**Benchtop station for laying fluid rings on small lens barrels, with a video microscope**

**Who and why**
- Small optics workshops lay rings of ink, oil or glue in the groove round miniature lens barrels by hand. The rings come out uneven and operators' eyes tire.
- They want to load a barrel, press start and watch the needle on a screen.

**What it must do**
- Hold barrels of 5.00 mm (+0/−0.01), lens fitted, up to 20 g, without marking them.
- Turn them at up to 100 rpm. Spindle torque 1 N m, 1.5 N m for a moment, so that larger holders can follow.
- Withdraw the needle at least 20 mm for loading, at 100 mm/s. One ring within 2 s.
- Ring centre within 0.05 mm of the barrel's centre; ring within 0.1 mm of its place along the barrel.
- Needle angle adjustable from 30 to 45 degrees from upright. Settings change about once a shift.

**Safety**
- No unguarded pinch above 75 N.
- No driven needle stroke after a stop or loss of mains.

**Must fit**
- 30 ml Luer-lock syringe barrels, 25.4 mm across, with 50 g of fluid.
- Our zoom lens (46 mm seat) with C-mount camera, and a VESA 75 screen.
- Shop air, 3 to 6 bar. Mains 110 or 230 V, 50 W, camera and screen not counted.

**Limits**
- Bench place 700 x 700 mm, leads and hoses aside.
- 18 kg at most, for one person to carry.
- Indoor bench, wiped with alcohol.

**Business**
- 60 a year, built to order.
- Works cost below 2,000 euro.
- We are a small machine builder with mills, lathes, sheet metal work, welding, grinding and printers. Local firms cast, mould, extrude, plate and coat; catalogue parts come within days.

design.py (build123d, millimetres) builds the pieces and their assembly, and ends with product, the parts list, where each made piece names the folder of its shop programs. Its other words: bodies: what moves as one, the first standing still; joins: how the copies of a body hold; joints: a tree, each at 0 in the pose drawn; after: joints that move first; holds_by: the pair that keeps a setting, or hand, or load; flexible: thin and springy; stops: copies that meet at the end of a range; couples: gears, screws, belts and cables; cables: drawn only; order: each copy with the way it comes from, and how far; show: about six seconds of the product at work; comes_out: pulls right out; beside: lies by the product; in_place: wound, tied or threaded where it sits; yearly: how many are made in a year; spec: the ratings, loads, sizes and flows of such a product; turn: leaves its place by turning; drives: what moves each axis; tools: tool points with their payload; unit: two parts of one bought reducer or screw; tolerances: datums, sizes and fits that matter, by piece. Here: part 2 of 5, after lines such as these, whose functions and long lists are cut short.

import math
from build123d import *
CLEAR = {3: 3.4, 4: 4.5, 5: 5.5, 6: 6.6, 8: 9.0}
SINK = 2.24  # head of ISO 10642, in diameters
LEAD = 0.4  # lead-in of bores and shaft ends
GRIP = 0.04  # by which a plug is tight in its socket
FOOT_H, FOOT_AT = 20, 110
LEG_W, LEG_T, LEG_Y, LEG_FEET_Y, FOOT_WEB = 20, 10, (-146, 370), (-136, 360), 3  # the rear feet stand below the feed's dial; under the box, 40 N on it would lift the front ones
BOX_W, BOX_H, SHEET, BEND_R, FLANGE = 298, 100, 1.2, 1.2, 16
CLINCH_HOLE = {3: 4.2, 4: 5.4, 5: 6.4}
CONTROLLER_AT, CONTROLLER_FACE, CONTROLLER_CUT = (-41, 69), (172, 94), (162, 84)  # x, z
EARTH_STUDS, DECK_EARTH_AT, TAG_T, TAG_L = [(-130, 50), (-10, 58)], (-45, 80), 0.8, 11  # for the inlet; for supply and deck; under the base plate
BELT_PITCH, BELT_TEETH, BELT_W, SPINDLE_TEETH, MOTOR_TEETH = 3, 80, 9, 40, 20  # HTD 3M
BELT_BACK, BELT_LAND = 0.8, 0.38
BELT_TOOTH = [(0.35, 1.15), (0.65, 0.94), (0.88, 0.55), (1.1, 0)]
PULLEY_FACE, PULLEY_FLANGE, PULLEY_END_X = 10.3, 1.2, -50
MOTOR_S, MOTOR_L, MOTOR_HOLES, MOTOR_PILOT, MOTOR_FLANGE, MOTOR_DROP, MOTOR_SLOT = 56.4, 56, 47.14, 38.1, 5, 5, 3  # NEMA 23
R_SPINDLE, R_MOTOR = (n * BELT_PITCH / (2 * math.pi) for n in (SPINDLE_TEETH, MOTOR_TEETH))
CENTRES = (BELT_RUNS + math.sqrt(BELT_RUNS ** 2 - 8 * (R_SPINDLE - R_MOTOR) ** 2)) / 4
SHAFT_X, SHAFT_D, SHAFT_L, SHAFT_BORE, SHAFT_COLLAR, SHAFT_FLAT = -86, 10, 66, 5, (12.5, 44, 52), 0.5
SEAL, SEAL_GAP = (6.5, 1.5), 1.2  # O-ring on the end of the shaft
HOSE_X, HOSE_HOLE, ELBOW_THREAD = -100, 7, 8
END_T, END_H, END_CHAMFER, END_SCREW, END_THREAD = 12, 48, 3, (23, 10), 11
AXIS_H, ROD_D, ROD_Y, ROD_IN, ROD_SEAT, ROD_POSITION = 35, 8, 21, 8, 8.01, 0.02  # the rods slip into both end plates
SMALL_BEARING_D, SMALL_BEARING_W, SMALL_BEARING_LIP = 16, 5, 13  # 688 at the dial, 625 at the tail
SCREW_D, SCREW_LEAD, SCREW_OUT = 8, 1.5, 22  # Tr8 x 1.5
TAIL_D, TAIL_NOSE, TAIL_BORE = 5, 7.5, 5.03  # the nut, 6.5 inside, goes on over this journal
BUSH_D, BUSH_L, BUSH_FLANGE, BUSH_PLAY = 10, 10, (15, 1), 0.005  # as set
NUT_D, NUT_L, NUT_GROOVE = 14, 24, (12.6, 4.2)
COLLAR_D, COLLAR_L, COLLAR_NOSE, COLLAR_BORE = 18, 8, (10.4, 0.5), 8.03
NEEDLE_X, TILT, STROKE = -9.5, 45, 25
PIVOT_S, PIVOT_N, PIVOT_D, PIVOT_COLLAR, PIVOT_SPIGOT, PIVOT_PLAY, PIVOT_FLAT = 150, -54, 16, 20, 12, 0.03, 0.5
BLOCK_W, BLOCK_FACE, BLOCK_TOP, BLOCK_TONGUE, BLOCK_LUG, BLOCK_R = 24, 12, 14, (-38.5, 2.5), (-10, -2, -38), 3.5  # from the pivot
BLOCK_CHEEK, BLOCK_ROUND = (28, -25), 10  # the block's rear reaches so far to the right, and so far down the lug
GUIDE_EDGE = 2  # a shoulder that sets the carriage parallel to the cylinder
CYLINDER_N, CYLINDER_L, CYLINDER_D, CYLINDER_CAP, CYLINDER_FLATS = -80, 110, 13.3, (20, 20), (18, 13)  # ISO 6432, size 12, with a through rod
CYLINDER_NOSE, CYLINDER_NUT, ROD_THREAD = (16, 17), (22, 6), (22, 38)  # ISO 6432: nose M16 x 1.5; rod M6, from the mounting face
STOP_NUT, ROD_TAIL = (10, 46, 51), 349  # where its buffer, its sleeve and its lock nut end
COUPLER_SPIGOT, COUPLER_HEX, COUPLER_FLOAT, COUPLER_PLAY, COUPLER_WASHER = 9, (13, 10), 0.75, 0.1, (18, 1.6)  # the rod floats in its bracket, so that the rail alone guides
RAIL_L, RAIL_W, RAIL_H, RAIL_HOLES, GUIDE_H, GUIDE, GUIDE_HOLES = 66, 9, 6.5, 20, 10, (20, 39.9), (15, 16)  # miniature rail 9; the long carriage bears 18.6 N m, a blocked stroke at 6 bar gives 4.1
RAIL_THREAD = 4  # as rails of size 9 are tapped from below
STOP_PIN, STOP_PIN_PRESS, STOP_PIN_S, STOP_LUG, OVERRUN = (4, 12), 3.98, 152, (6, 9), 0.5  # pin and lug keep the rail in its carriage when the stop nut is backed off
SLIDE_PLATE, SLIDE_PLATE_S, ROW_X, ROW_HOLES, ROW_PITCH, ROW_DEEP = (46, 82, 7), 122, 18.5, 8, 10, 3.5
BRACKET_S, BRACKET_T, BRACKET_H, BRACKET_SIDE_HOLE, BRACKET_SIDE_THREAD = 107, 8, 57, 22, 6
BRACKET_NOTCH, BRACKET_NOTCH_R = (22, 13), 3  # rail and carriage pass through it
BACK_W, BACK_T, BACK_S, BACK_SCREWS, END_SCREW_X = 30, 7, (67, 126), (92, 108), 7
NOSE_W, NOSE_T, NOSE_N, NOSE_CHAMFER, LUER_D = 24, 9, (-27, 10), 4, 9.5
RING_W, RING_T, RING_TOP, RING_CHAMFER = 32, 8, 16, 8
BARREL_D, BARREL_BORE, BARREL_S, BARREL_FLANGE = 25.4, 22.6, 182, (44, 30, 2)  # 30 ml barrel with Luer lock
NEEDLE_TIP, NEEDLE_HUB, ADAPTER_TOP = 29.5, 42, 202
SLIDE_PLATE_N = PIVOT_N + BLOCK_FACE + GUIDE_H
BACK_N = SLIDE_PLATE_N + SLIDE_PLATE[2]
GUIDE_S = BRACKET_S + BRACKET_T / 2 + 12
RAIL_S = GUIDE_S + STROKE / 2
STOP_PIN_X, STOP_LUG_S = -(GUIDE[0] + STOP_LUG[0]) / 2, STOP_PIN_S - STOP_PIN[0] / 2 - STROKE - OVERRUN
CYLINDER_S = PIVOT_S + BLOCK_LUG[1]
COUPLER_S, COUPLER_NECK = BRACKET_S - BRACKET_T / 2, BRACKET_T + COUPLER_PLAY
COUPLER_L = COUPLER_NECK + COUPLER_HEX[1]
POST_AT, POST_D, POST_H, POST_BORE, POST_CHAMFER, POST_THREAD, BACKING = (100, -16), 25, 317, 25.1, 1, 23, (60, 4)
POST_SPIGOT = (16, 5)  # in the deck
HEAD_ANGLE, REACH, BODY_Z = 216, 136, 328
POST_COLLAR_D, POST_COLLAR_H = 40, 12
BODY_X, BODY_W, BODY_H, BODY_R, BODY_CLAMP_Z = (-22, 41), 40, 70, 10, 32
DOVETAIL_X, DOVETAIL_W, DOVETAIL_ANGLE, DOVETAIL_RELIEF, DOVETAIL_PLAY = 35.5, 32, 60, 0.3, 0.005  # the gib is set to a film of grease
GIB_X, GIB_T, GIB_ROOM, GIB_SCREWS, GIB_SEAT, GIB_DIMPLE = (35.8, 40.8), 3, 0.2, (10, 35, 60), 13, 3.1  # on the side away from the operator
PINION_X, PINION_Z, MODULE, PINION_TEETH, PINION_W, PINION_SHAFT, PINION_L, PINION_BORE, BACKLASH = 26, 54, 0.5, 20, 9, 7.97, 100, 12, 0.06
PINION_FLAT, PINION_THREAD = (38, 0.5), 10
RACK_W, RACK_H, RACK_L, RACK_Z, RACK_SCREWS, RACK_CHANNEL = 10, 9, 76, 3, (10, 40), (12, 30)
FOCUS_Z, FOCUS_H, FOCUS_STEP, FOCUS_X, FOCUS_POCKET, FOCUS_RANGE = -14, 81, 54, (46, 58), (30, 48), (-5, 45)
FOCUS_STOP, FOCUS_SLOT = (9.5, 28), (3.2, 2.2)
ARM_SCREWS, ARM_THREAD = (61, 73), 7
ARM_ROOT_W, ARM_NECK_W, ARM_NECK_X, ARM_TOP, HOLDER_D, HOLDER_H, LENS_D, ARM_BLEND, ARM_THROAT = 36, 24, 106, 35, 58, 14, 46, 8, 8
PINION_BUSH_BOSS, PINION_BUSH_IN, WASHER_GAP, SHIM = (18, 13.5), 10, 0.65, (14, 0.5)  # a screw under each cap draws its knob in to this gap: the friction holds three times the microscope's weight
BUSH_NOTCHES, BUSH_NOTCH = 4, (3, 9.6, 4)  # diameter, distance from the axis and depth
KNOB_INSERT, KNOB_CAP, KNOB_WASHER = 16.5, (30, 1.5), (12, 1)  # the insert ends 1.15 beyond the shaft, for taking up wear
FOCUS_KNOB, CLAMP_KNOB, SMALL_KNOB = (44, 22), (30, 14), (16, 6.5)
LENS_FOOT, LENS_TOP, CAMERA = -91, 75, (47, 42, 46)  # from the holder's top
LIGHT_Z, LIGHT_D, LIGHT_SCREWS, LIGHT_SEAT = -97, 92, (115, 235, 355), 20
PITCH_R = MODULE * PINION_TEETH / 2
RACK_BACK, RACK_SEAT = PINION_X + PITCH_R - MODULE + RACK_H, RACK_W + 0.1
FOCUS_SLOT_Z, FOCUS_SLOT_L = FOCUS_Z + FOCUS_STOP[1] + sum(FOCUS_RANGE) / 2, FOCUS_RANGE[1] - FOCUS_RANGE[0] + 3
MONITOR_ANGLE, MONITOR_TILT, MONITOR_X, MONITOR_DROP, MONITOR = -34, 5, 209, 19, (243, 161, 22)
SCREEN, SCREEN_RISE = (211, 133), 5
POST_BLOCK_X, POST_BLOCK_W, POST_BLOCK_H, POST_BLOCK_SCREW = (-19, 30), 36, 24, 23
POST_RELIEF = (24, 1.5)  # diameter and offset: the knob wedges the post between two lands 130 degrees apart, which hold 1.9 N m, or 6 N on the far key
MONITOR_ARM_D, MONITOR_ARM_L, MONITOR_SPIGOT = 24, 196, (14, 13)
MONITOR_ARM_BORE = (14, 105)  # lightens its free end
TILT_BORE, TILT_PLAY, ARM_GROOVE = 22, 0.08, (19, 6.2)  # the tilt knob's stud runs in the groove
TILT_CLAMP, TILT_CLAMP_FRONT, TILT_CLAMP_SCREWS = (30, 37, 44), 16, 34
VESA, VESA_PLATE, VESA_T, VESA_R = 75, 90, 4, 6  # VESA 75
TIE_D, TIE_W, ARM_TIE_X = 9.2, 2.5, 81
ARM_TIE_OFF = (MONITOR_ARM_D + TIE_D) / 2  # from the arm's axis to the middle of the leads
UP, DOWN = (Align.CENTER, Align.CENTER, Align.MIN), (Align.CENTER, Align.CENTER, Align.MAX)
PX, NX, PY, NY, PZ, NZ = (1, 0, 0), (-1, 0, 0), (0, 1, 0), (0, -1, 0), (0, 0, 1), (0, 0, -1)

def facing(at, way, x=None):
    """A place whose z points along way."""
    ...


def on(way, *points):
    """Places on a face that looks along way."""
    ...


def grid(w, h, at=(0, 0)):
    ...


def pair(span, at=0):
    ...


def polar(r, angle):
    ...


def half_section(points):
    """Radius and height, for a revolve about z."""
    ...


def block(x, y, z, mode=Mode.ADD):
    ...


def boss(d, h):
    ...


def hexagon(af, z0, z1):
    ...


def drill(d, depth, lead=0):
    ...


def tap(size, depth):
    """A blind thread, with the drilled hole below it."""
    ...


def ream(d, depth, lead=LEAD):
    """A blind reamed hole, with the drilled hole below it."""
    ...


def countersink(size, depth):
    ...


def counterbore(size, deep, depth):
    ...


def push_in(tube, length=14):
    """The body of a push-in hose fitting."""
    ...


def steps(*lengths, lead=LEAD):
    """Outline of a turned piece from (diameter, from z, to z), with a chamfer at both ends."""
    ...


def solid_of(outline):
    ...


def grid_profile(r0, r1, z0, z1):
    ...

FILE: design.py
def make_pivot_block():  # about the pivot; carries guide and cylinder
    (tongue, floor), (lug0, lug1, lug_end), (cheek, cheek_end) = BLOCK_TONGUE, BLOCK_LUG, BLOCK_CHEEK
    with BuildPart() as body:
        with BuildSketch(Plane.YZ.offset(-BLOCK_W / 2)) as side:
            Polygon((tongue, BLOCK_FACE), (tongue, floor), (lug0, floor), (lug0, lug_end), (lug1, lug_end), (lug1, -BLOCK_FACE), (BLOCK_TOP, -BLOCK_FACE), (BLOCK_TOP, BLOCK_FACE), align=None)
            fillet([v for v in side.vertices() if (round(v.X, 1), round(v.Y, 1)) in ((lug0, floor), (lug1, -BLOCK_FACE))], BLOCK_R)
            fillet(side.vertices().group_by(Axis.X)[-1], BLOCK_ROUND)
        extrude(amount=BLOCK_W / 2 + cheek)
        block((BLOCK_W / 2, cheek), (tongue, lug0), (lug_end, BLOCK_FACE), Mode.SUBTRACT)
        block((BLOCK_W / 2, cheek), (lug0, lug1), (lug_end, cheek_end), Mode.SUBTRACT)
        block((-BLOCK_W / 2, -GUIDE[0] / 2), (tongue, lug0), (BLOCK_FACE, BLOCK_FACE + GUIDE_EDGE))
        block(pair(STOP_LUG[0], STOP_PIN_X), (tongue, STOP_LUG_S - PIVOT_S), (floor, BLOCK_FACE + STOP_LUG[1]))  # the stop pin's lug
        with on(NX, (-BLOCK_W / 2, 0, 0)):
            ream(PIVOT_SPIGOT, BLOCK_W + 0.5)
        with on(PZ, *[(x, y, BLOCK_FACE) for x, y in grid(*GUIDE_HOLES, (0, GUIDE_S - PIVOT_S))]):
            drill(CLEAR[3], BLOCK_FACE - floor)
        with on(PY, (0, BLOCK_TOP, 0)):
            drill(5, BLOCK_TOP)
        with on(PY, (0, lug1, CYLINDER_N - PIVOT_N)):
            drill(CYLINDER_NOSE[0] + 0.2, lug1 - lug0, LEAD)
    return body.part


def make_slide_plate():
    with BuildPart() as plate:
        Box(*SLIDE_PLATE, align=UP)
        with Locations((0, 0, SLIDE_PLATE[2])):
            with GridLocations(2 * ROW_X, ROW_PITCH, 2, ROW_HOLES):
                counterbore(3, ROW_DEEP, SLIDE_PLATE[2])
        with on(PZ, *[(0, RAIL_S + k * RAIL_HOLES - SLIDE_PLATE_S, SLIDE_PLATE[2]) for k in (-1, 0, 1)]):
            countersink(RAIL_THREAD, SLIDE_PLATE[2])
        with on(PZ, (STOP_PIN_X, STOP_PIN_S - SLIDE_PLATE_S, SLIDE_PLATE[2])):
            drill(STOP_PIN_PRESS, SLIDE_PLATE[2], 0.3)
        with on(PZ, *[(0, s - SLIDE_PLATE_S, SLIDE_PLATE[2]) for s in BACK_SCREWS]):
            drill(4, SLIDE_PLATE[2])
    return plate.part


def make_rod_bracket():  # hangs from z = 0
    with BuildPart() as bracket:
        with BuildSketch(Plane.XZ):
            Rectangle(SLIDE_PLATE[0], BRACKET_H, align=(Align.CENTER, Align.MAX))
            RectangleRounded(BRACKET_NOTCH[0], 2 * BRACKET_NOTCH[1], BRACKET_NOTCH_R, mode=Mode.SUBTRACT)
        extrude(amount=BRACKET_T / 2, both=True)
        with on(PY, (0, BRACKET_T / 2, CYLINDER_N - SLIDE_PLATE_N)):
            drill(COUPLER_SPIGOT + 2 * COUPLER_FLOAT, BRACKET_T, LEAD)
        with on(PZ, *[(x, 0, 0) for x in pair(2 * ROW_X)]):
            tap(3, 7.5)
        for way in (PX, NX):
            with on(way, (way[0] * SLIDE_PLATE[0] / 2, 0, -BRACKET_SIDE_HOLE)):
                tap(3, BRACKET_SIDE_THREAD)
    return bracket.part


COUPLER_OUTLINE = [(COUPLER_SPIGOT / 2 - 0.3, 0), (COUPLER_SPIGOT / 2, 0.3), (COUPLER_SPIGOT / 2, COUPLER_NECK)]


def make_rod_coupler():  # its shoulder pushes the bracket, and the washer on its end draws it back
    with BuildPart() as coupler:
        revolve(solid_of(COUPLER_OUTLINE), Axis.Z)
        hexagon(COUPLER_HEX[0], COUPLER_NECK, COUPLER_L)
        with on(PZ, (0, 0, COUPLER_L)):
            drill(6, COUPLER_L)  # M6, for the rod and the washer's screw
    return coupler.part


def make_holder_back():
    length, taper = BACK_S[1] - BACK_S[0], (BACK_W - NOSE_W) / 2
    with BuildPart() as back:
        with BuildSketch():
            w = BACK_W / 2
            Polygon((taper - w, 0), (w - taper, 0), (w, 3 * taper), (w, length), (-w, length), (-w, 3 * taper), align=None)
        extrude(amount=BACK_T)
        with on(PZ, *[(0, s - BACK_S[0], BACK_T) for s in BACK_SCREWS]):
            countersink(4, BACK_T)
        for way, y in ((NY, 0), (PY, length)):
            with on(way, *[(x, y, BACK_T / 2) for x in pair(2 * END_SCREW_X)]):
                tap(3, 9)
    return back.part


def make_nose_block():  # about the syringe's axis
    with BuildPart() as nose:
        block(pair(NOSE_W), (-NOSE_T, 0), NOSE_N)
        chamfer(nose.edges().filter_by(Axis.Y).group_by(Axis.Z)[-1], NOSE_CHAMFER)
        with on(PY, (0, 0, 0)):
            drill(LUER_D + 0.1, NOSE_T, LEAD)
        with on(NY, *[(x, -NOSE_T, BACK_N + BACK_T / 2) for x in pair(2 * END_SCREW_X)]):
            counterbore(3, ROW_DEEP, NOSE_T)
        with on(PZ, (0, -NOSE_T / 2, NOSE_N[1])):
            drill(3, NOSE_N[1])
    return nose.part


def make_barrel_ring():  # about the syringe's axis
    with BuildPart() as ring:
        block(pair(RING_W), (0, RING_T), (BACK_N, RING_TOP))
        chamfer(ring.edges().filter_by(Axis.Y).group_by(Axis.Z)[-1], RING_CHAMFER)
        with on(PY, (0, RING_T, 0)):
            drill(BARREL_D + 0.2, RING_T, LEAD)
        with on(PY, *[(x, RING_T, BACK_N + BACK_T / 2) for x in pair(2 * END_SCREW_X)]):
            drill(CLEAR[3], RING_T)
    return ring.part


# ---------------------------------------------------------------- post and focus holder
POST_ROUNDS = [(POST_SPIGOT[0] - PIVOT_PLAY, -POST_SPIGOT[1], 0), (POST_D, 0, POST_H)]
POST_COLLAR_OUTLINE = steps((POST_COLLAR_D, 0, POST_COLLAR_H), lead=0.8)
PINION_BUSH_OUTLINE = steps((PINION_BORE + 0.03, -PINION_BUSH_IN, 0), (PINION_BUSH_BOSS[0], 0, PINION_BUSH_BOSS[1]))
PINION_OUTLINE = steps((PINION_SHAFT, -PINION_L / 2, -PINION_W / 2), (2 * (PITCH_R + MODULE), -PINION_W / 2, PINION_W / 2), (PINION_SHAFT, PINION_W / 2, PINION_L / 2))
PINION_FLATS = [(-PINION_L / 2, -PINION_FLAT[0]), (PINION_FLAT[0], PINION_L / 2)]
TILT_SHOULDER = MONITOR_X - POST_BLOCK_X[1] - TILT_CLAMP[0] / 2 - 0.3
MONITOR_ARM_OUTLINE = steps((MONITOR_SPIGOT[0] - TILT_PLAY, -MONITOR_SPIGOT[1], 0), (MONITOR_ARM_D, 0, TILT_SHOULDER), (TILT_BORE - TILT_PLAY, TILT_SHOULDER, MONITOR_ARM_L), lead=0.8)
ARM_GROOVE_SPAN = pair(ARM_GROOVE[1], MONITOR_X - POST_BLOCK_X[1])
MONITOR_ARM_FLAT = pair(6, POST_BLOCK_SCREW - POST_BLOCK_X[1])
RACK_PHASE = (PINION_Z - FOCUS_Z - RACK_Z) % (math.pi * MODULE)  # a gap of the rack faces the pinion


def make_post():
    with BuildPart() as post:
        revolve(solid_of(steps(*POST_ROUNDS, lead=POST_CHAMFER)), Axis.Z)
        with on(NZ, (0, 0, -POST_SPIGOT[1])):
            tap(8, POST_THREAD)
    return post.part


def make_backing_plate():
    with BuildPart() as plate:
        Cylinder(BACKING[0] / 2, BACKING[1], align=DOWN)
        drill(CLEAR[8], BACKING[1])
    return plate.part


def make_post_collar():
    with BuildPart() as collar:
        revolve(solid_of(POST_COLLAR_OUTLINE), Axis.Z)
        with on(NZ, (0, 0, 0)):
            drill(POST_BORE, POST_COLLAR_H, LEAD)
        with on(PY, (0, POST_COLLAR_D / 2, POST_COLLAR_H / 2)):
            drill(6, POST_COLLAR_D / 2)
    return collar.part


def flank(x, gap=0):
    """Half the width of the body's dovetail at x, less a gap."""
    return DOVETAIL_W / 2 - (x - DOVETAIL_X) / math.tan(math.radians(DOVETAIL_ANGLE)) - gap


def dovetail(x0, x1, gib_gap=0, gap=0):
    return [(x0, -flank(x0, gib_gap)), (x1, -flank(x1, gib_gap)), (x1, flank(x1, gap)), (x0, flank(x0, gap))]


SLIDE_FACE, GIB_GAP, GIB_SCREW_X = BODY_X[1] + DOVETAIL_PLAY, GIB_ROOM + GIB_T + DOVETAIL_PLAY, sum(GIB_X) / 2


def make_gib():  # x from the post's axis; the tips of its three screws stand in its dimples
    with BuildPart() as gib:
        with BuildSketch():
            Polygon(*dovetail(*GIB_X, GIB_ROOM)[:2], *dovetail(*GIB_X, GIB_ROOM + GIB_T)[1::-1], align=None)
        extrude(amount=BODY_H)
        with on(NY, *[(GIB_SCREW_X, -BODY_W / 2, z) for z in GIB_SCREWS]):
            drill(GIB_DIMPLE, BODY_W / 2 - GIB_SEAT)
    return gib.part


def make_focus_body():
    with BuildPart() as body:
        block(BODY_X, pair(BODY_W), (0, BODY_H))
        fillet(body.edges().filter_by(Axis.Z).group_by(Axis.X)[0], BODY_R)
        with BuildSketch():
            Polygon(*dovetail(DOVETAIL_X, BODY_X[1]), align=None)
        extrude(amount=BODY_H, mode=Mode.SUBTRACT)
        block((RACK_CHANNEL[1], DOVETAIL_X), pair(RACK_CHANNEL[0]), (0, BODY_H), Mode.SUBTRACT)
        with BuildSketch(Plane.YZ.offset(DOVETAIL_X)):  # the stop screw runs in this slot
            with Locations((FOCUS_STOP[0], FOCUS_SLOT_Z)):
                SlotOverall(FOCUS_SLOT_L, FOCUS_SLOT[0], rotation=90)
        extrude(amount=-FOCUS_SLOT[1], mode=Mode.SUBTRACT)
        with on(NZ, (0, 0, 0)):
            drill(POST_BORE, BODY_H, LEAD)
        for way in (PY, NY):
            with on(way, (PINION_X, way[1] * BODY_W / 2, PINION_Z)):
                drill(PINION_BORE, BODY_W, LEAD)
        with on(NX, (BODY_X[0], 0, BODY_CLAMP_Z)):
            drill(6, -BODY_X[0])
        with on(NY, *[(GIB_SCREW_X, -BODY_W / 2, z) for z in GIB_SCREWS]):
            drill(3, BODY_W / 2 - GIB_SEAT)
    return body.part


def make_focus_slide():  # x from the post's axis
    with BuildPart() as slide:
        with BuildSketch():
            Polygon(*dovetail(DOVETAIL_X + DOVETAIL_RELIEF, SLIDE_FACE, GIB_GAP, DOVETAIL_PLAY), align=None)
        extrude(amount=FOCUS_H)
        block((SLIDE_FACE, FOCUS_X[0]), pair(BODY_W), (0, FOCUS_H))
        block(FOCUS_X, pair(BODY_W), (0, FOCUS_STEP))
        with BuildSketch(Plane.YZ.offset(FOCUS_X[0])):
            RectangleRounded(FOCUS_POCKET[0], 2 * FOCUS_POCKET[1], 4.5)
        extrude(amount=FOCUS_X[1] - FOCUS_X[0], mode=Mode.SUBTRACT)
        block((DOVETAIL_X, RACK_BACK), pair(RACK_SEAT), (0, FOCUS_H), Mode.SUBTRACT)
        with on(PX, *[(FOCUS_X[0], 0, z) for z in RACK_SCREWS]):
            drill(CLEAR[3], FOCUS_X[0] - RACK_BACK)
        with on(PX, (FOCUS_X[0], *FOCUS_STOP)):
            drill(3, FOCUS_X[0] - DOVETAIL_X)
        with on(NX, *[(RACK_BACK, 0, z) for z in ARM_SCREWS]):
            countersink(4, FOCUS_X[0] - RACK_BACK)
    return slide.part


ARM_UNDERSIDE = [(FOCUS_X[0], 0), (FOCUS_X[1] + 2, 0), (ARM_NECK_X - 2, ARM_TOP - HOLDER_H), (REACH + HOLDER_D / 2, ARM_TOP - HOLDER_H)]
ARM_BACK = [(FOCUS_X[0], FOCUS_H - FOCUS_STEP), (ARM_NECK_X - 2, ARM_TOP)]


def make_lens_arm():  # x from the post's axis
    with BuildPart() as arm:
        with BuildSketch() as plan:
            Polygon((FOCUS_X[0], -ARM_ROOT_W / 2), (REACH - 24, -ARM_NECK_W / 2), (REACH - 24, ARM_NECK_W / 2), (FOCUS_X[0], ARM_ROOT_W / 2), align=None)
            with Locations((REACH, 0)):
                Circle(HOLDER_D / 2)
            fillet([v for v in plan.vertices() if ARM_NECK_X < v.X < REACH and abs(v.Y) > 1], ARM_BLEND)
        extrude(amount=ARM_TOP)
        with BuildSketch(Plane.XZ) as side:
            Polygon(*ARM_UNDERSIDE, (REACH + HOLDER_D / 2, ARM_TOP), *ARM_BACK[::-1], align=None)
            fillet([v for v in side.vertices() if abs(v.X - ARM_UNDERSIDE[2][0]) + abs(v.Y - ARM_UNDERSIDE[2][1]) < 0.1], ARM_THROAT)
        extrude(amount=HOLDER_D, both=True, mode=Mode.INTERSECT)
        with on(PZ, (REACH, 0, ARM_TOP)):
            drill(LENS_D, ARM_TOP, LEAD)
        with on(NY, (REACH, -HOLDER_D / 2, ARM_TOP - HOLDER_H / 2)):
            drill(4, HOLDER_D / 2)
        with on(NX, *[(FOCUS_X[0], 0, z - FOCUS_STEP) for z in ARM_SCREWS]):
            tap(4, ARM_THREAD)
    return arm.part


def make_rack():  # its back is x = 0, the teeth point to -x
    pitch, line, slope = math.pi * MODULE, MODULE - RACK_H, math.tan(math.radians(20))
    half = pitch / 4 + BACKLASH / 2
    with BuildPart() as rack:
        block((-RACK_H, 0), pair(RACK_W), (0, RACK_L))
        with BuildSketch(Plane.XZ):
            with Locations(*[(line, RACK_PHASE + k * pitch) for k in range(-1, int(RACK_L / pitch) + 2)]):
                Polygon((-MODULE, -half - MODULE * slope), (1.25 * MODULE, 1.25 * MODULE * slope - half), (1.25 * MODULE, half - 1.25 * MODULE * slope), (-MODULE, half + MODULE * slope), align=None)
        extrude(amount=RACK_W, both=True, mode=Mode.SUBTRACT)
        with on(PX, *[(0, 0, z - RACK_Z) for z in RACK_SCREWS]):
            tap(3, 4.5)
    return rack.part


def involute_outline():
    base, root, tip = PITCH_R * math.cos(math.radians(20)), PITCH_R - 1.25 * MODULE, PITCH_R + MODULE
    rolled = lambda r: math.tan(math.acos(base / r)) - math.acos(base / r)
    half = lambda r: math.degrees((math.pi * MODULE / 2 - BACKLASH) / (2 * PITCH_R) + rolled(PITCH_R) - rolled(max(r, base)))
    with BuildSketch() as gear:
        with BuildLine():
            for k in range(PINION_TEETH):
                a, step = 360 * k / PINION_TEETH, 360 / PINION_TEETH
                for side in (-1, 1):
                    Line(polar(root, a + side * half(root)), polar(base, a + side * half(base)))
                    ThreePointArc(*[polar(r, a + side * half(r)) for r in (base, PITCH_R, tip)])
                ThreePointArc(polar(tip, a - half(tip)), polar(tip, a), polar(tip, a + half(tip)))
                ThreePointArc(polar(root, a + half(root)), polar(root, a + step / 2), polar(root, a + step - half(root)))
        make_face()
    return gear.sketch


def make_pinion_shaft():
    with BuildPart() as shaft:
        revolve(solid_of(steps((PINION_SHAFT, -PINION_L / 2, PINION_L / 2))), Axis.Z)
        extrude(involute_outline(), PINION_W / 2, both=True)
        for span in PINION_FLATS:
            block((PINION_SHAFT / 2 - PINION_FLAT[1], PINION_SHAFT), pair(PINION_SHAFT), span, Mode.SUBTRACT)
        for way in (PZ, NZ):
            with on(way, (0, 0, way[2] * PINION_L / 2)):
                tap(4, PINION_THREAD)  # for the screws that set the friction
    return shaft.part


def make_pinion_bush():
    with BuildPart() as bush:
        revolve(solid_of(PINION_BUSH_OUTLINE), Axis.Z)
        with on(NZ, (0, 0, -PINION_BUSH_IN)):
            drill(COLLAR_BORE, PINION_BUSH_IN + PINION_BUSH_BOSS[1], 0.3)
        with Locations((0, 0, PINION_BUSH_BOSS[1])):
            with PolarLocations(BUSH_NOTCH[1], BUSH_NOTCHES):
                drill(BUSH_NOTCH[0], BUSH_NOTCH[2])
    return bush.part


# ---------------------------------------------------------------- monitor arm
def make_post_block():
    with BuildPart() as body:
        block(POST_BLOCK_X, pair(POST_BLOCK_W), (0, POST_BLOCK_H))
        fillet(body.edges().filter_by(Axis.Z), 2)
        with on(NZ, (0, 0, 0)):
            drill(POST_BORE, POST_BLOCK_H, LEAD)
        with on(NZ, (POST_RELIEF[1], 0, 0)):
            drill(POST_RELIEF[0], POST_BLOCK_H)
        with on(PX, (POST_BLOCK_X[1], 0, POST_BLOCK_H / 2)):
            drill(MONITOR_SPIGOT[0], MONITOR_SPIGOT[1] + 0.5, LEAD)
        with on(NY, (POST_BLOCK_SCREW, -POST_BLOCK_W / 2, POST_BLOCK_H / 2)):
            drill(4, POST_BLOCK_W / 2)
        with on(NX, (POST_BLOCK_X[0], 0, POST_BLOCK_H / 2)):
            drill(5, -POST_BLOCK_X[0])
    return body.part


def make_monitor_arm():
    with BuildPart() as arm:
        revolve(solid_of(MONITOR_ARM_OUTLINE), Axis.Z)
        revolve(half_section(grid_profile(ARM_GROOVE[0] / 2, MONITOR_ARM_D, *ARM_GROOVE_SPAN)), Axis.Z, mode=Mode.SUBTRACT)
        block((MONITOR_SPIGOT[0] / 2 - PIVOT_FLAT, MONITOR_ARM_D), pair(MONITOR_ARM_D), MONITOR_ARM_FLAT, Mode.SUBTRACT)
        with on(PZ, (0, 0, MONITOR_ARM_L)):
            drill(*MONITOR_ARM_BORE)
    return arm.part


def make_tilt_clamp():
    back = TILT_CLAMP[1] - TILT_CLAMP_FRONT
    with BuildPart() as clamp:
        block(pair(TILT_CLAMP[0]), (-TILT_CLAMP_FRONT, back), pair(TILT_CLAMP[2]))
        chamfer(clamp.edges().filter_by(Axis.X).group_by(Axis.Y)[-1], 8)
        with on(NX, (-TILT_CLAMP[0] / 2, 0, 0)):
            drill(TILT_BORE, TILT_CLAMP[0], LEAD)
        with on(NY, *[(0, -TILT_CLAMP_FRONT, z) for z in pair(TILT_CLAMP_SCREWS)]):
            tap(4, 10)
        with on(PY, (0, back, 0)):
            drill(6, back)
    return clamp.part


VESA_SINKS = [(0, y) for y in pair(TILT_CLAMP_SCREWS, MONITOR_DROP)]


def make_monitor_plate():  # VESA 75
    with BuildPart() as plate:
        with BuildSketch():
            RectangleRounded(VESA_PLATE, VESA_PLATE, VESA_R)
        extrude(amount=-VESA_T)
        with GridLocations(VESA, VESA, 2, 2):
            drill(CLEAR[4], VESA_T)
        with Locations(*VESA_SINKS):
            countersink(4, VESA_T)
    return plate.part


# ---------------------------------------------------------------- standard parts
def socket(af, z, depth):
    add(Solid.extrude(Face(Wire.make_polygon([(*polar(af / math.sqrt(3), 60 * k), z) for k in range(6)])), (0, 0, -depth)), mode=Mode.SUBTRACT)


def shank(d, length):
    return [(0, -length), (0.38 * d, -length), (d / 2, 0.12 * d - length)]


def make_cap_screw(d, length):  # ISO 4762
    r, key = {3: (2.75, 2.5), 4: (3.5, 3), 5: (4.25, 4), 8: (6.5, 6)}[d]
    with BuildPart() as screw:
        revolve(half_section([*shank(d, length), (d / 2, 0), (r, 0), (r, 0.9 * d), (0.9 * r, d), (0, d)]), Axis.Z)
        socket(key, d, 0.55 * d)
    return screw.part


def make_countersunk_screw(d, length):  # ISO 10642
    with BuildPart() as screw:
        revolve(half_section([*shank(d, length), (d / 2, (1 - SINK) * d / 2), (SINK * d / 2, 0), (0, 0)]), Axis.Z)
        socket(d / 2 + 0.5, 0, 0.44 * d)
    return screw.part


def make_button_screw(d, length):  # ISO 7380
    r, h = 0.95 * d, 0.55 * d
    with BuildPart() as screw:
        revolve(half_section([*shank(d, length), (d / 2, 0), (r, 0), (r, 0.15 * h), (0.8 * r, 0.6 * h), (0.42 * r, h), (0, h)]), Axis.Z)
        socket(d / 2 + 0.5, h, 0.6 * h)
    return screw.part


def make_set_screw(d, length):  # ISO 4026
    with BuildPart() as screw:
        revolve(half_section([*shank(d, length), (d / 2, 0), (0, 0)]), Axis.Z)
        socket(d / 2, 0, min(0.45 * d, length / 2))
    return screw.part


def make_nut(d, af, h):
    with BuildPart() as nut:
        hexagon(af, 0, h)
        Cylinder(d / 2, h, align=UP, mode=Mode.SUBTRACT)
    return nut.part


def make_ring(bore, outside, h):
    """Washers and bushes."""
    with BuildPart() as ring:
        revolve(half_section(grid_profile(bore / 2, outside / 2, 0, h)), Axis.Z)
    return ring.part


def make_inner_ring(bore, land, w):
    r, step = land / 2, 0.7
    with BuildPart() as ring:
        side = [(bore / 2, 0.2), (bore / 2 + 0.2, 0), (r - 0.35, 0), (r - 0.35, step), (r, step)]
        revolve(half_section([*side, *[(x, w - z) for x, z in side[::-1]]]), Axis.Z)
    return ring.part


def make_outer_ring(land, outside, w):  # with its shields
    r, big = land / 2 + 0.03, outside / 2
    side = [(big, 0.3), (big - 0.3, 0), (r + 0.6, 0), (r + 0.6, 0.2), (r - 0.3, 0.2), (r - 0.3, 0.67), (r, 0.67)]
    with BuildPart() as ring:
        revolve(half_section([*side, *[(x, w - z) for x, z in side[::-1]]]), Axis.Z)
    return ring.part


def make_pin(d, length):
    with BuildPart() as pin:
        revolve(solid_of(steps((d, 0, length), lead=0.1 * d if d < 5 else LEAD)), Axis.Z)
    return pin.part


def make_clinch_nut(d):
    with BuildPart() as nut:
        r, neck = {4: 3.95, 5: 4.35}[d], CLINCH_HOLE[d] / 2
        revolve(half_section([(d / 2, -0.9), (neck, -0.9), (neck, 0), (r, 0), (r, 2), (d / 2, 2)]), Axis.Z)
    return nut.part


def make_flange_nut():  # M4, toothed
    with BuildPart() as nut:
        revolve(solid_of([(5, 0), (5, 0.8), (3.4, 1.4)]), Axis.Z)
        hexagon(7, 0, 4.6)
        Cylinder(2, 4.6, align=UP, mode=Mode.SUBTRACT)
    return nut.part


def make_earth_tag():  # its wire leaves along x
    with BuildPart() as tag:
        with BuildSketch():
            Circle(4)
            Rectangle(6.8, 2.8, align=(Align.MIN, Align.CENTER))
            Circle(2.15, mode=Mode.SUBTRACT)
        extrude(amount=TAG_T)
        with on(PX, (TAG_L - 4.8, 0, 1.65)):
            boss(3.3, 4.8)
    return tag.part


def make_disc_spring():  # DIN 2093 C 16, pressed from 0.9 to its gap: 131 N
    with BuildPart() as spring:
        revolve(half_section([(8, 0), (8, 0.4), (4.1, WASHER_GAP), (4.1, WASHER_GAP - 0.4)]), Axis.Z)
    return spring.part


def make_guide_bush():  # its flange stands on z = 0
    r, (flange, t) = (ROD_D + BUSH_PLAY) / 2, BUSH_FLANGE
    with BuildPart() as bush:
        revolve(half_section([(r, t - BUSH_L), (BUSH_D / 2 - 0.3, t - BUSH_L), (BUSH_D / 2, t - BUSH_L + 0.5), (BUSH_D / 2, 0), (flange / 2, 0), (flange / 2, t), (r + 0.4, t), (r, t - 0.4)]), Axis.Z)
    return bush.part


def make_o_ring():
    with BuildPart() as ring:
        Torus(sum(SEAL) / 2, SEAL[1] / 2)
    return ring.part


def make_foot():
    with BuildPart() as foot:
        h = FOOT_H - LEG_T
        revolve(half_section([(2.65, 0), (12.5, 0), (10.7, 1.5 - h), (9.2, -h), (5.5, -h), (5.5, -FOOT_WEB), (2.65, -FOOT_WEB)]), Axis.Z)
    return foot.part


def make_thumb_screw(d, length, head, h, ribs=0):
    """Thumb screws and clamp knobs: the head stands on z = 0, the stud points down."""
    with BuildPart() as screw:
        edge = min(head / 12, 1.5)
        revolve(half_section([*shank(d, length), (d / 2, 0), (head / 2 - edge, 0), (head / 2, edge), (head / 2, h - edge), (head / 2 - edge, h), (0, h)]), Axis.Z)
        if ribs:
            with PolarLocations(head / 2 + 0.5, ribs):
                Cylinder(1.2, h, align=UP, mode=Mode.SUBTRACT)
    return screw.part


def make_focus_knob():
    r, h, cap, well = FOCUS_KNOB[0] / 2, FOCUS_KNOB[1], KNOB_CAP[0] / 2, KNOB_WASHER[0] / 2 + 0.5
    with BuildPart() as knob:
        revolve(half_section([(4, 0), (r - 1, 0), (r, 1), (r - 0.6, h - 2), (r - 2.5, h), (cap + 0.6, h), (cap, h - 0.6), (cap, h - KNOB_CAP[1]), (well, h - KNOB_CAP[1]), (well, KNOB_INSERT), (4, KNOB_INSERT)]), Axis.Z)
        with PolarLocations(r + 0.1, 36, 5):
            Cylinder(1.1, h, align=UP, mode=Mode.SUBTRACT)
        with on(PX, (r, 0, 9)):
            drill(4, r)
    return knob.part


def make_knob_cap():
    r, t = (KNOB_CAP[0] + GRIP) / 2, KNOB_CAP[1]
    return make_turned((r, 0), (r, t - 0.6), (r - 1, t))


def make_cable_tie():  # drawn tight and cut short
    with BuildPart() as tie:
        revolve(half_section(grid_profile(TIE_D / 2, TIE_D / 2 + 1, *pair(TIE_W))), Axis.Z)
        block((TIE_D / 2 + 0.5, TIE_D / 2 + 4.5), pair(4.5), pair(4.5))
    return tie.part


def make_arm_tie():  # round the monitor's arm and the leads that run along it
    with BuildPart() as tie:
        for more, mode in ((1, Mode.ADD), (0, Mode.SUBTRACT)):
            big, small = MONITOR_ARM_D / 2 + more, TIE_D / 2 + more
            angle = math.degrees(math.acos((big - small) / ARM_TIE_OFF))
            (x0, y0), (x1, y1) = polar(big, angle), polar(small, angle)
            with BuildSketch():
                Circle(big)
                with Locations((ARM_TIE_OFF, 0)):
                    Circle(small)
                Polygon((x0, -y0), (ARM_TIE_OFF + x1, -y1), (ARM_TIE_OFF + x1, y1), (x0, y0), align=None)
            extrude(amount=TIE_W / 2, both=True, mode=mode)
        block((ARM_TIE_OFF + TIE_D / 2 + 0.5, ARM_TIE_OFF + TIE_D / 2 + 4.5), pair(4.5), pair(4.5))
    return tie.part


# ---------------------------------------------------------------- bought units: spindle drive
def make_motor():  # NEMA 23; the flange's face is z = 0
    with BuildPart() as motor:
        Box(MOTOR_S, MOTOR_S, MOTOR_L, align=DOWN)
        chamfer(motor.edges().filter_by(Axis.Z), 4)
        with Locations((0, 0, -MOTOR_FLANGE)):
            with PolarLocations(MOTOR_HOLES / math.sqrt(2), 4, 45):
                drill(9.6, MOTOR_L)  # room for the screws' heads
                Box(12, 9.6, MOTOR_L, align=(Align.MIN, Align.CENTER, Align.MAX), mode=Mode.SUBTRACT)
        with GridLocations(MOTOR_HOLES, MOTOR_HOLES, 2, 2):
            drill(5.1, MOTOR_FLANGE)
        for z in (-MOTOR_FLANGE, 14 - MOTOR_L):  # seams of the end caps
            with BuildSketch(Plane.XY.offset(z)):
                Rectangle(MOTOR_S, MOTOR_S)
                Rectangle(MOTOR_S - 0.8, MOTOR_S - 0.8, mode=Mode.SUBTRACT)
            extrude(amount=-0.6, mode=Mode.SUBTRACT)
        for a in range(0, 360, 90):  # grooves along the stack, beside its corners
            with Locations(Rot(0, 0, a)):
                for y in pair(MOTOR_HOLES - 15):
                    block(pair(1, MOTOR_S / 2), pair(1.2, y), (14 - MOTOR_L, -MOTOR_FLANGE), Mode.SUBTRACT)
        with on(NZ, (0, 0, -MOTOR_L)):
            drill(10, 2)  # the rear bearing's eye
        boss(MOTOR_PILOT, 1.6)
        with on(PZ, (0, 0, 1.6)):
            drill(8.1, 20)
        with on(NZ, (0, -12, -MOTOR_L)):
            boss(10, 4)  # the lead's grommet
    return motor.part


def make_motor_shaft():
    with BuildPart() as shaft:
        revolve(solid_of(steps((8, -18.3, 30))), Axis.Z)
        block((3.5, 5), pair(8), (10, 30), Mode.SUBTRACT)
    return shaft.part


def make_pulley(teeth, bore, hub):  # HTD 3M; a groove and the set screw lie on x
    r = teeth * BELT_PITCH / (2 * math.pi) - BELT_LAND
    face = hub[1] + PULLEY_FLANGE
    with BuildPart() as pulley:
        boss(*hub)
        with Locations((0, 0, hub[1]), (0, 0, face + PULLEY_FACE)):
            boss(round(2 * r + 6), PULLEY_FLANGE)
        with BuildSketch(Plane.XY.offset(face)):
            Circle(r)
            with PolarLocations(r, teeth):
                Polygon((0.3, 1.25), (-0.7, 0.9), (-1.28, 0.45), (-1.28, -0.45), (-0.7, -0.9), (0.3, -1.25), align=None, mode=Mode.SUBTRACT)
        extrude(amount=PULLEY_FACE)
        with on(NZ, (0, 0, 0)):
            drill(bore, face + PULLEY_FACE + PULLEY_FLANGE, LEAD)
        with on(PX, (hub[0] / 2, 0, hub[1] / 2)):
            drill(4, hub[0] / 2)
    return pulley.part


BELT_LEAN = math.asin((R_SPINDLE - R_MOTOR) / CENTRES)
BELT_RUN = CENTRES * math.cos(BELT_LEAN)


def belt_point(s, h):
    """s along the loop from the top of the spindle's pulley, h outside the pitch line."""
    a, wrap = BELT_LEAN, R_MOTOR * (math.pi - 2 * BELT_LEAN)
    if s < BELT_RUN:
        return (R_SPINDLE + h) * math.sin(a) + s * math.cos(a), (R_SPINDLE + h) * math.cos(a) - s * math.sin(a)
    if s < BELT_RUN + wrap:
        t = math.pi / 2 - a - (s - BELT_RUN) / R_MOTOR
        return CENTRES + (R_MOTOR + h) * math.cos(t), (R_MOTOR + h) * math.sin(t)
    s -= BELT_RUN + wrap
    if s < BELT_RUN:
        return CENTRES + (R_MOTOR + h) * math.sin(a) - s * math.cos(a), -(R_MOTOR + h) * math.cos(a) - s * math.sin(a)
    t = a - math.pi / 2 - (s - BELT_RUN) / R_SPINDLE
    return (R_SPINDLE + h) * math.cos(t), (R_SPINDLE + h) * math.sin(t)


def make_belt():
    half = [(u, -BELT_LAND - depth) for u, depth in BELT_TOOTH]
    teeth = [belt_point((k + 0.5) * BELT_PITCH + u, h) for k in range(BELT_TEETH) for u, h in [(-u, h) for u, h in half[::-1]] + half]
    (x0, y0), (x1, y1) = belt_point(0, BELT_BACK), belt_point(BELT_RUN, BELT_BACK)
    with BuildPart() as belt:
        with BuildSketch():
            with BuildLine():
                Line((x0, y0), (x1, y1))
                ThreePointArc((x1, y1), (CENTRES + R_MOTOR + BELT_BACK, 0), (x1, -y1))
                Line((x1, -y1), (x0, -y0))
                ThreePointArc((x0, -y0), (-R_SPINDLE - BELT_BACK, 0), (x0, y0))
            make_face()
            Polygon(*teeth[::-1], align=None, mode=Mode.SUBTRACT)
        extrude(amount=BELT_W / 2, both=True)
    return belt.part

def make_rotary_stud():  # turns with the shaft
    with BuildPart() as stud:
        hexagon(12, 0, 4)
        boss(7, 11)
        with Locations((0, 0, 6)):
            boss(9, 3)  # its bearing
        Cylinder(3, 5, align=DOWN)
        Cylinder(1.5, 24, mode=Mode.SUBTRACT)
    return stud.part


def make_rotary_elbow():  # its hose leaves along x
    axis = SHAFT_X - HOSE_X
    with BuildPart() as elbow:
        with Locations((0, 0, 4.1)):
            boss(12, axis - 4.1)
        with Locations((0, 0, axis)):
            Sphere(5.9)
        with on(PX, (0, 0, axis)):
            boss(11, 12)
        with on(PX, (11, 0, axis)):
            boss(14, 12)
            boss(9, 15)
        with on(PX, (25, 0, axis)):
            boss(13, 1.5)
        with on(NZ, (0, 0, 4.1)):
            drill(7.08, 7)
            drill(3, axis - 3)
        with on(NZ, (0, 0, 5.95)):
            drill(9.08, 3.1)
        with on(PX, (26.5, 0, axis)):
            drill(6.1, 14)
            drill(3, 27.5)
    return elbow.part


# ---------------------------------------------------------------- bought units: slides and syringe head
def make_lead_screw(length):  # Tr8 x 1.5, which runs out at the shoulder of the thin tail journal; its thread as rings
    r, start, count = SCREW_D / 2, COLLAR_L - length / 2, int((length - 2 * COLLAR_L) / SCREW_LEAD)
    ridges = [p for k in range(count) for z in [start + k * SCREW_LEAD] for p in ((r - 0.8, z), (r, z + 0.5), (r, z + SCREW_LEAD - 0.5))]
    outline = steps((TAIL_D, -length / 2 - SMALL_BEARING_W - 1, start), (SCREW_D, start, length / 2 + END_T + SCREW_OUT))
    with BuildPart() as screw:
        revolve(solid_of([*outline[:3], *ridges, *outline[4:]]), Axis.Z)
    return screw.part


def make_lead_nut():
    with BuildPart() as nut:
        revolve(half_section(grid_profile(SCREW_D / 2 + 0.05, (NUT_D - PIVOT_PLAY) / 2, 0, NUT_L)), Axis.Z)
        revolve(half_section(grid_profile(NUT_GROOVE[0] / 2, NUT_D, *pair(NUT_GROOVE[1], NUT_L / 2))), Axis.Z, mode=Mode.SUBTRACT)
    return nut.part


CYLINDER_PORTS = pair(CYLINDER_L - 2 * CYLINDER_CAP[1] + CYLINDER_FLATS[1], CYLINDER_L / 2)
PORT_SEAT = CYLINDER_FLATS[0] / 2


def make_cylinder():  # along z from its mounting face; ports on x
    cap, cap_l = CYLINDER_CAP
    with BuildPart() as cylinder:
        revolve(solid_of(steps((CYLINDER_NOSE[0], -CYLINDER_NOSE[1], 0), (cap, 0, cap_l), (CYLINDER_D, cap_l, CYLINDER_L - cap_l), (cap, CYLINDER_L - cap_l, CYLINDER_L), lead=0.9)), Axis.Z)
        for side in (-1, 1):
            for z in CYLINDER_PORTS:
                block((side * PORT_SEAT, side * cap), pair(cap), pair(CYLINDER_FLATS[1], z), Mode.SUBTRACT)
        with on(PZ, (0, 0, CYLINDER_L)):
            drill(6.06, CYLINDER_L + CYLINDER_NOSE[1])
        with on(PX, *[(PORT_SEAT, 0, z) for z in CYLINDER_PORTS]):
            drill(5, 4.5)
    return cylinder.part


def make_cylinder_rod():  # through rod with its stop nut, from the cylinder's mounting face
    nut = CYLINDER_L + STROKE
    buffer, sleeve, lock = (nut + z for z in STOP_NUT)
    with BuildPart() as rod:
        revolve(solid_of(steps((6, -ROD_THREAD[1], nut), (14, nut, buffer), (12, buffer, sleeve), (6, sleeve, ROD_TAIL - CYLINDER_S))), Axis.Z)
        hexagon(10, sleeve, lock)
        for side in (-1, 1):
            block(pair(6), (side * 2.5, side * 3), (-ROD_THREAD[0], -CYLINDER_NOSE[1] - 0.5), Mode.SUBTRACT)  # spanner flats
    return rod.part


def make_speed_controller():  # M5, with a needle for each way of the air; its hose leaves along x
    with BuildPart() as body:
        Cylinder(2.5, 4, align=DOWN)
        hexagon(7.5, 0, 3)
        with Locations((0, 0, 3)):
            boss(10, 11)
            boss(4, 17)
        with Locations((0, 0, 18)):
            boss(7, 4)
        with on(PX, (0, 0, 8.5)):
            push_in(3.5, 19)
        with Locations((10.5, 0, 8.5)):
            boss(4, 11)
        with Locations((10.5, 0, 18)):
            boss(7, 4)
    return body.part


def rail_section(play):
    w, waist, h = RAIL_W / 2 + play, RAIL_W / 2 - 0.8 + play, RAIL_H
    side = [(w, -play), (w, 0.45 * h), (waist, 0.58 * h), (waist, 0.68 * h), (w, 0.8 * h), (w, h + play)]
    return Face(Wire.make_polygon([(x, 0, z) for x, z in side] + [(-x, 0, z) for x, z in side[::-1]]))


def make_guide_rail():  # tapped from below
    with BuildPart() as rail:
        extrude(rail_section(0), RAIL_L / 2, both=True)
        with on(NZ, *[(0, k * RAIL_HOLES, 0) for k in (-1, 0, 1)]):
            drill(RAIL_THREAD, RAIL_H)
    return rail.part


def make_guide_carriage():
    with BuildPart() as carriage:
        block(pair(GUIDE[0]), pair(GUIDE[1] - 10), (2, GUIDE_H))
        block(pair(GUIDE[0] - 0.6), pair(GUIDE[1]), (2, GUIDE_H - 0.4))
        extrude(rail_section(0.03), GUIDE[1], both=True, mode=Mode.SUBTRACT)
        with on(PZ, *[(x, y, GUIDE_H) for x, y in grid(*GUIDE_HOLES)]):
            drill(3, 3)
    return carriage.part


def make_syringe():  # along z from the spindle's axis
    r, bore, seat = BARREL_D / 2, BARREL_BORE / 2, BACK_S[0]
    with BuildPart() as barrel:
        with BuildSketch(Plane.XY.offset(BARREL_S)):
            SlotOverall(*BARREL_FLANGE[:2])
            Circle(bore, mode=Mode.SUBTRACT)
        extrude(amount=-BARREL_FLANGE[2])
        revolve(half_section([(1, seat - 14), (2, seat - 14), (2, seat - 9), (LUER_D / 2, seat - 9), (LUER_D / 2, seat), (6.5, seat), (r - 2, seat + 3), (r, seat + 7), (r, BARREL_S),
                              (bore, BARREL_S), (bore, seat + 8), (1, seat + 1.5)]), Axis.Z)
    return barrel.part


def make_piston():
    with BuildPart() as piston:
        revolve(half_section([(0, 0), (BARREL_BORE / 2, 7), (BARREL_BORE / 2, 20), (BARREL_BORE / 2 - 1, 20), (BARREL_BORE / 2 - 1, 7.5), (0, 1.2)]), Axis.Z)
    return piston.part


def make_adapter():  # the barrel's air cap
    w = BARREL_FLANGE[0] / 2
    with BuildPart() as cap:
        with BuildSketch():
            Circle(15)
            RectangleRounded(2 * w + 6, 16, 4)
        extrude(amount=3.5)
        for side in (-1, 1):
            block((side * (w + 0.6), side * (w + 3)), pair(9), (-8, 0))
            block((side * (w - 3), side * (w + 3)), pair(9), (-4.5, -0.1 - BARREL_FLANGE[2]))  # hooks under the flange
        Cylinder(BARREL_BORE / 2, 10, align=DOWN)
        top = ADAPTER_TOP - BARREL_S
        revolve(solid_of([(7, 0), (7, 6), (4, 7), (4, 10), (5.5, 11), (5.5, top - 3), (3.5, top)]), Axis.Z)
        Cylinder(1.2, 2 * top + 2, mode=Mode.SUBTRACT)
    return cap.part


def make_needle_hub():
    top = BACK_S[0] - 9
    with BuildPart() as hub:
        revolve(half_section([(0.35, NEEDLE_HUB), (1.5, NEEDLE_HUB), (2.8, NEEDLE_HUB + 6), (3.1, top - 2), (3.8, top - 2), (3.8, top), (2, top), (2, top - 6), (0.35, NEEDLE_HUB + 5)]), Axis.Z)
    return hub.part


# ---------------------------------------------------------------- bought units: microscope and monitor
def grooved(d, z):
    return [(d / 2, z - 0.5), (d / 2 - 0.5, z - 0.5), (d / 2 - 0.5, z + 0.5), (d / 2, z + 0.5)]


def make_lens():  # zoom body and coupler; its flange rests on z = 0
    r = LENS_D / 2 - 0.05
    with BuildPart() as lens:
        revolve(half_section([(0, LENS_FOOT + 5), (15, LENS_FOOT + 4), (17, LENS_FOOT), (21, LENS_FOOT), (21, -76.6), (LIGHT_SEAT, -76.6), (LIGHT_SEAT, -73.4), (21, -73.4), (22, -72), *grooved(44, -52), *grooved(44, -46), (22, -32), (r, -31), *grooved(2 * r, -17), (r, 0),
                              (27, 0), (27, 4), (25, 5), (19, 5), *grooved(38, 39), (19, 64), (17, 64), (17, 65.5), (18, 65.5), (18, 70), (12.7, 70), (12.7, LENS_TOP + 4), (0, LENS_TOP + 4)]), Axis.Z)
        with Locations((0, 0, -71)):
            with PolarLocations(22, 9, 200, 150):
                Box(0.6, 0.6, 5, align=UP, mode=Mode.SUBTRACT)  # the zoom ring's ticks
        with Locations(Rot(0, 0, 200) * facing((19, 0, 24), PX)):
            drill(3, 2)  # a sunk set screw
    return lens.part


CAMERA_PLUGS = {"video": (8, 12), "power": (-4, -13), "light": (-12, -1)}


def make_camera():  # C-mount, 1 inch x 32
    with BuildPart() as camera:
        Box(*CAMERA, align=UP)
        fillet(camera.edges().filter_by(Axis.Z), 3)
        Cylinder(15, 5, align=DOWN)
        with on(NZ, (0, 0, -5)):
            drill(25.4, 11)
        with on(NY, *[(x, -CAMERA[1] / 2, z) for x, z in grid(12, 26, (0, CAMERA[2] / 2))]):
            drill(2.5, 3)
        for side in (-1, 1):
            for y in (-9, 9):
                block(pair(0.8, side * CAMERA[0] / 2), pair(0.8, y), (0, CAMERA[2]), Mode.SUBTRACT)  # seams of the case
        with on(PZ, (-18, 10, CAMERA[2])):
            boss(7, 9)  # the light's dimmer
        with on(PZ, *[(*CAMERA_PLUGS[k], CAMERA[2]) for k in ("power", "light")]):
            drill(5.5, 6)
        block(pair(16, CAMERA_PLUGS["video"][0]), pair(8, CAMERA_PLUGS["video"][1]), (CAMERA[2] - 5, CAMERA[2]), Mode.SUBTRACT)
    return camera.part


def make_video_plug():  # D-sub 15
    with BuildPart() as plug:
        with BuildSketch(Plane.XZ):
            Polygon((-16, 0), (16, 0), (16, 5), (10, 7), (10, 22), (5, 27), (-5, 27), (-10, 22), (-10, 7), (-16, 5), align=None)
        extrude(amount=7, both=True)
        fillet(plug.edges().filter_by(Axis.Y), 1.5)
        Box(16, 8 + GRIP, 4.5, align=DOWN)
        revolve(solid_of([(4.6, 26), *grooved(9.2, 29), *grooved(9.2, 32), (4.2, 35)]), Axis.Z)
        with Locations((-13.2, 0, 4), (13.2, 0, 4)):
            boss(5.6, 29)  # its screws
        with Locations(*[(0, y, z) for y in (-7, 7) for z in (12, 15, 18, 21)]):
            Box(12, 1, 1, mode=Mode.SUBTRACT)
    return plug.part


def make_dc_plug():  # 5.5 x 2.1
    with BuildPart() as plug:
        revolve(solid_of([(2.75 + GRIP / 2, -5.5), (2.75 + GRIP / 2, 0), (4, 0), (4, 5), (5, 5), (5, 21), (4, 23), *grooved(8, 26), *grooved(7, 29), (3, 34)]), Axis.Z)
    return plug.part


def make_ring_light():
    r = LIGHT_D / 2
    with BuildPart() as light:
        revolve(half_section([(30, 0), (r, 0), (r, 14), (r - 2.5, 17), (36, 18), (34, 19), (34, 25), (33, 26), (30, 26)]), Axis.Z)
        with on(NX, (-31, 0, 18)):
            boss(11, 17)  # its socket
        block((-45, -31), pair(15), (13, 24))  # the socket's housing
        with Locations(Rot(0, 0, 275) * facing((r, 0, 10.5), PX)):
            drill(2, 1)  # a dimple in the rim
        with on(NX, (-48, 0, 18)):
            drill(5.5, 6)
        for a in LIGHT_SCREWS:
            with Locations(Rot(0, 0, a) * facing((34.2, 0, 22), PX)):
                drill(3, 5)
    return light.part


def make_monitor():  # its back is z = 0, with VESA 75
    w, h, t = MONITOR
    with BuildPart() as monitor:
        with BuildSketch():
            RectangleRounded(w, h, 5)
        extrude(amount=t)
        fillet(monitor.edges().group_by(Axis.Z)[-1], 1.5)
        with BuildSketch(Plane.XY):
            Rectangle(w, h)
            RectangleRounded(w - 30, h - 30, 8, mode=Mode.SUBTRACT)
        extrude(amount=t - 12, mode=Mode.SUBTRACT)  # the back steps down to a slim rim
        block(pair(w - 10), pair(h - 10), (t - 0.4, t), Mode.SUBTRACT)
        block(pair(SCREEN[0] + 2.4), pair(SCREEN[1] + 2.4, SCREEN_RISE), (t - 1.4, t), Mode.SUBTRACT)
        with Locations(*[(20 + 17 * k, 7 - h / 2, t - 0.4) for k in range(5)]):
            Box(13, 3.5, 1.2, align=UP)  # keys
        with on(NZ, *[(x, y, 0) for x, y in grid(VESA, VESA)]):
            drill(4, 8)
    return monitor.part


def make_pane(w, h, t):
    with BuildPart() as pane:
        Box(w, h, t, align=UP)
    return pane.part


# ---------------------------------------------------------------- bought units: front panel; the panel's outside is z = 0
DISPLAY, DISPLAY_AT = (99, 38), (-13, 6)
KEYS = [*[(49.5 + 11.7 * i, 22 - 11.2 * j) for i in range(3) for j in range(4)], *[(-74, 22.5 - 11 * j) for j in range(4)], *[(-74 + 13.7 * i, -28) for i in range(9)]]
WIDE_KEYS = [(52, -28), (70, -28)]  # run and pause
CONTROLLER_DEPTH, CONTROLLER_SCREW_X = 32, 74


def make_controller():
    with BuildPart() as case:
        with BuildSketch():
            RectangleRounded(*CONTROLLER_FACE, 3)
        extrude(amount=4)
        chamfer(case.edges().group_by(Axis.Z)[-1], 1.2)
        block(pair(CONTROLLER_FACE[0] - 8), pair(CONTROLLER_FACE[1] - 8), (3, 4), Mode.SUBTRACT)
        with BuildSketch():
            RectangleRounded(CONTROLLER_CUT[0] - 0.6, CONTROLLER_CUT[1] - 0.6, 2)
        extrude(amount=-CONTROLLER_DEPTH)
        with on(NZ, *[(x, 0, -CONTROLLER_DEPTH) for x in pair(2 * CONTROLLER_SCREW_X)]):
            drill(3, 8)
        for x, w in ((-45, 40), (30, 70)):
            block(pair(w, x), (8, 20), (-CONTROLLER_DEPTH - 10, -CONTROLLER_DEPTH))  # plugs of the step outputs and of the inputs and outputs
    return case.part


def make_keypad():
    with BuildPart() as foil:
        Box(CONTROLLER_FACE[0] - 8, CONTROLLER_FACE[1] - 8, 0.8, align=UP)
        block(pair(DISPLAY[0], DISPLAY_AT[0]), pair(DISPLAY[1], DISPLAY_AT[1]), (0, 1), Mode.SUBTRACT)
        with BuildSketch(Plane.XY.offset(0.8)):
            with Locations(*KEYS):
                RectangleRounded(9.5, 8.5, 1)
            with Locations(*WIDE_KEYS):
                RectangleRounded(15, 9, 1)
        extrude(amount=0.8)
    return foil.part


def make_panel_clamp():  # its screw draws it against the back of the panel
    side = CONTROLLER_CUT[0] / 2
    with BuildPart() as clamp:
        block((side + 0.5, side + 3), pair(14), (-SHEET, -CONTROLLER_DEPTH))
        block((CONTROLLER_SCREW_X - 5, side + 3), pair(14), (-CONTROLLER_DEPTH, -CONTROLLER_DEPTH - 2.5))
        with on(PZ, (CONTROLLER_SCREW_X, 0, -CONTROLLER_DEPTH)):
            drill(CLEAR[3], 2.5)
    return clamp.part


def make_gauge():  # 40 mm, with a front ring
    with BuildPart() as gauge:
        revolve(half_section([(0, -0.5), (0.6, -0.5), (0.6, -2), (18.5, -2), (18.5, 3.5), (20.5, 4), (22.5, 2.5), (23, 0), (20, 0), (20, -24), (7, -26), (7, -36), (0, -36)]), Axis.Z)
        with on(NZ, (0, 0, -36)):
            push_in(4)
    return gauge.part
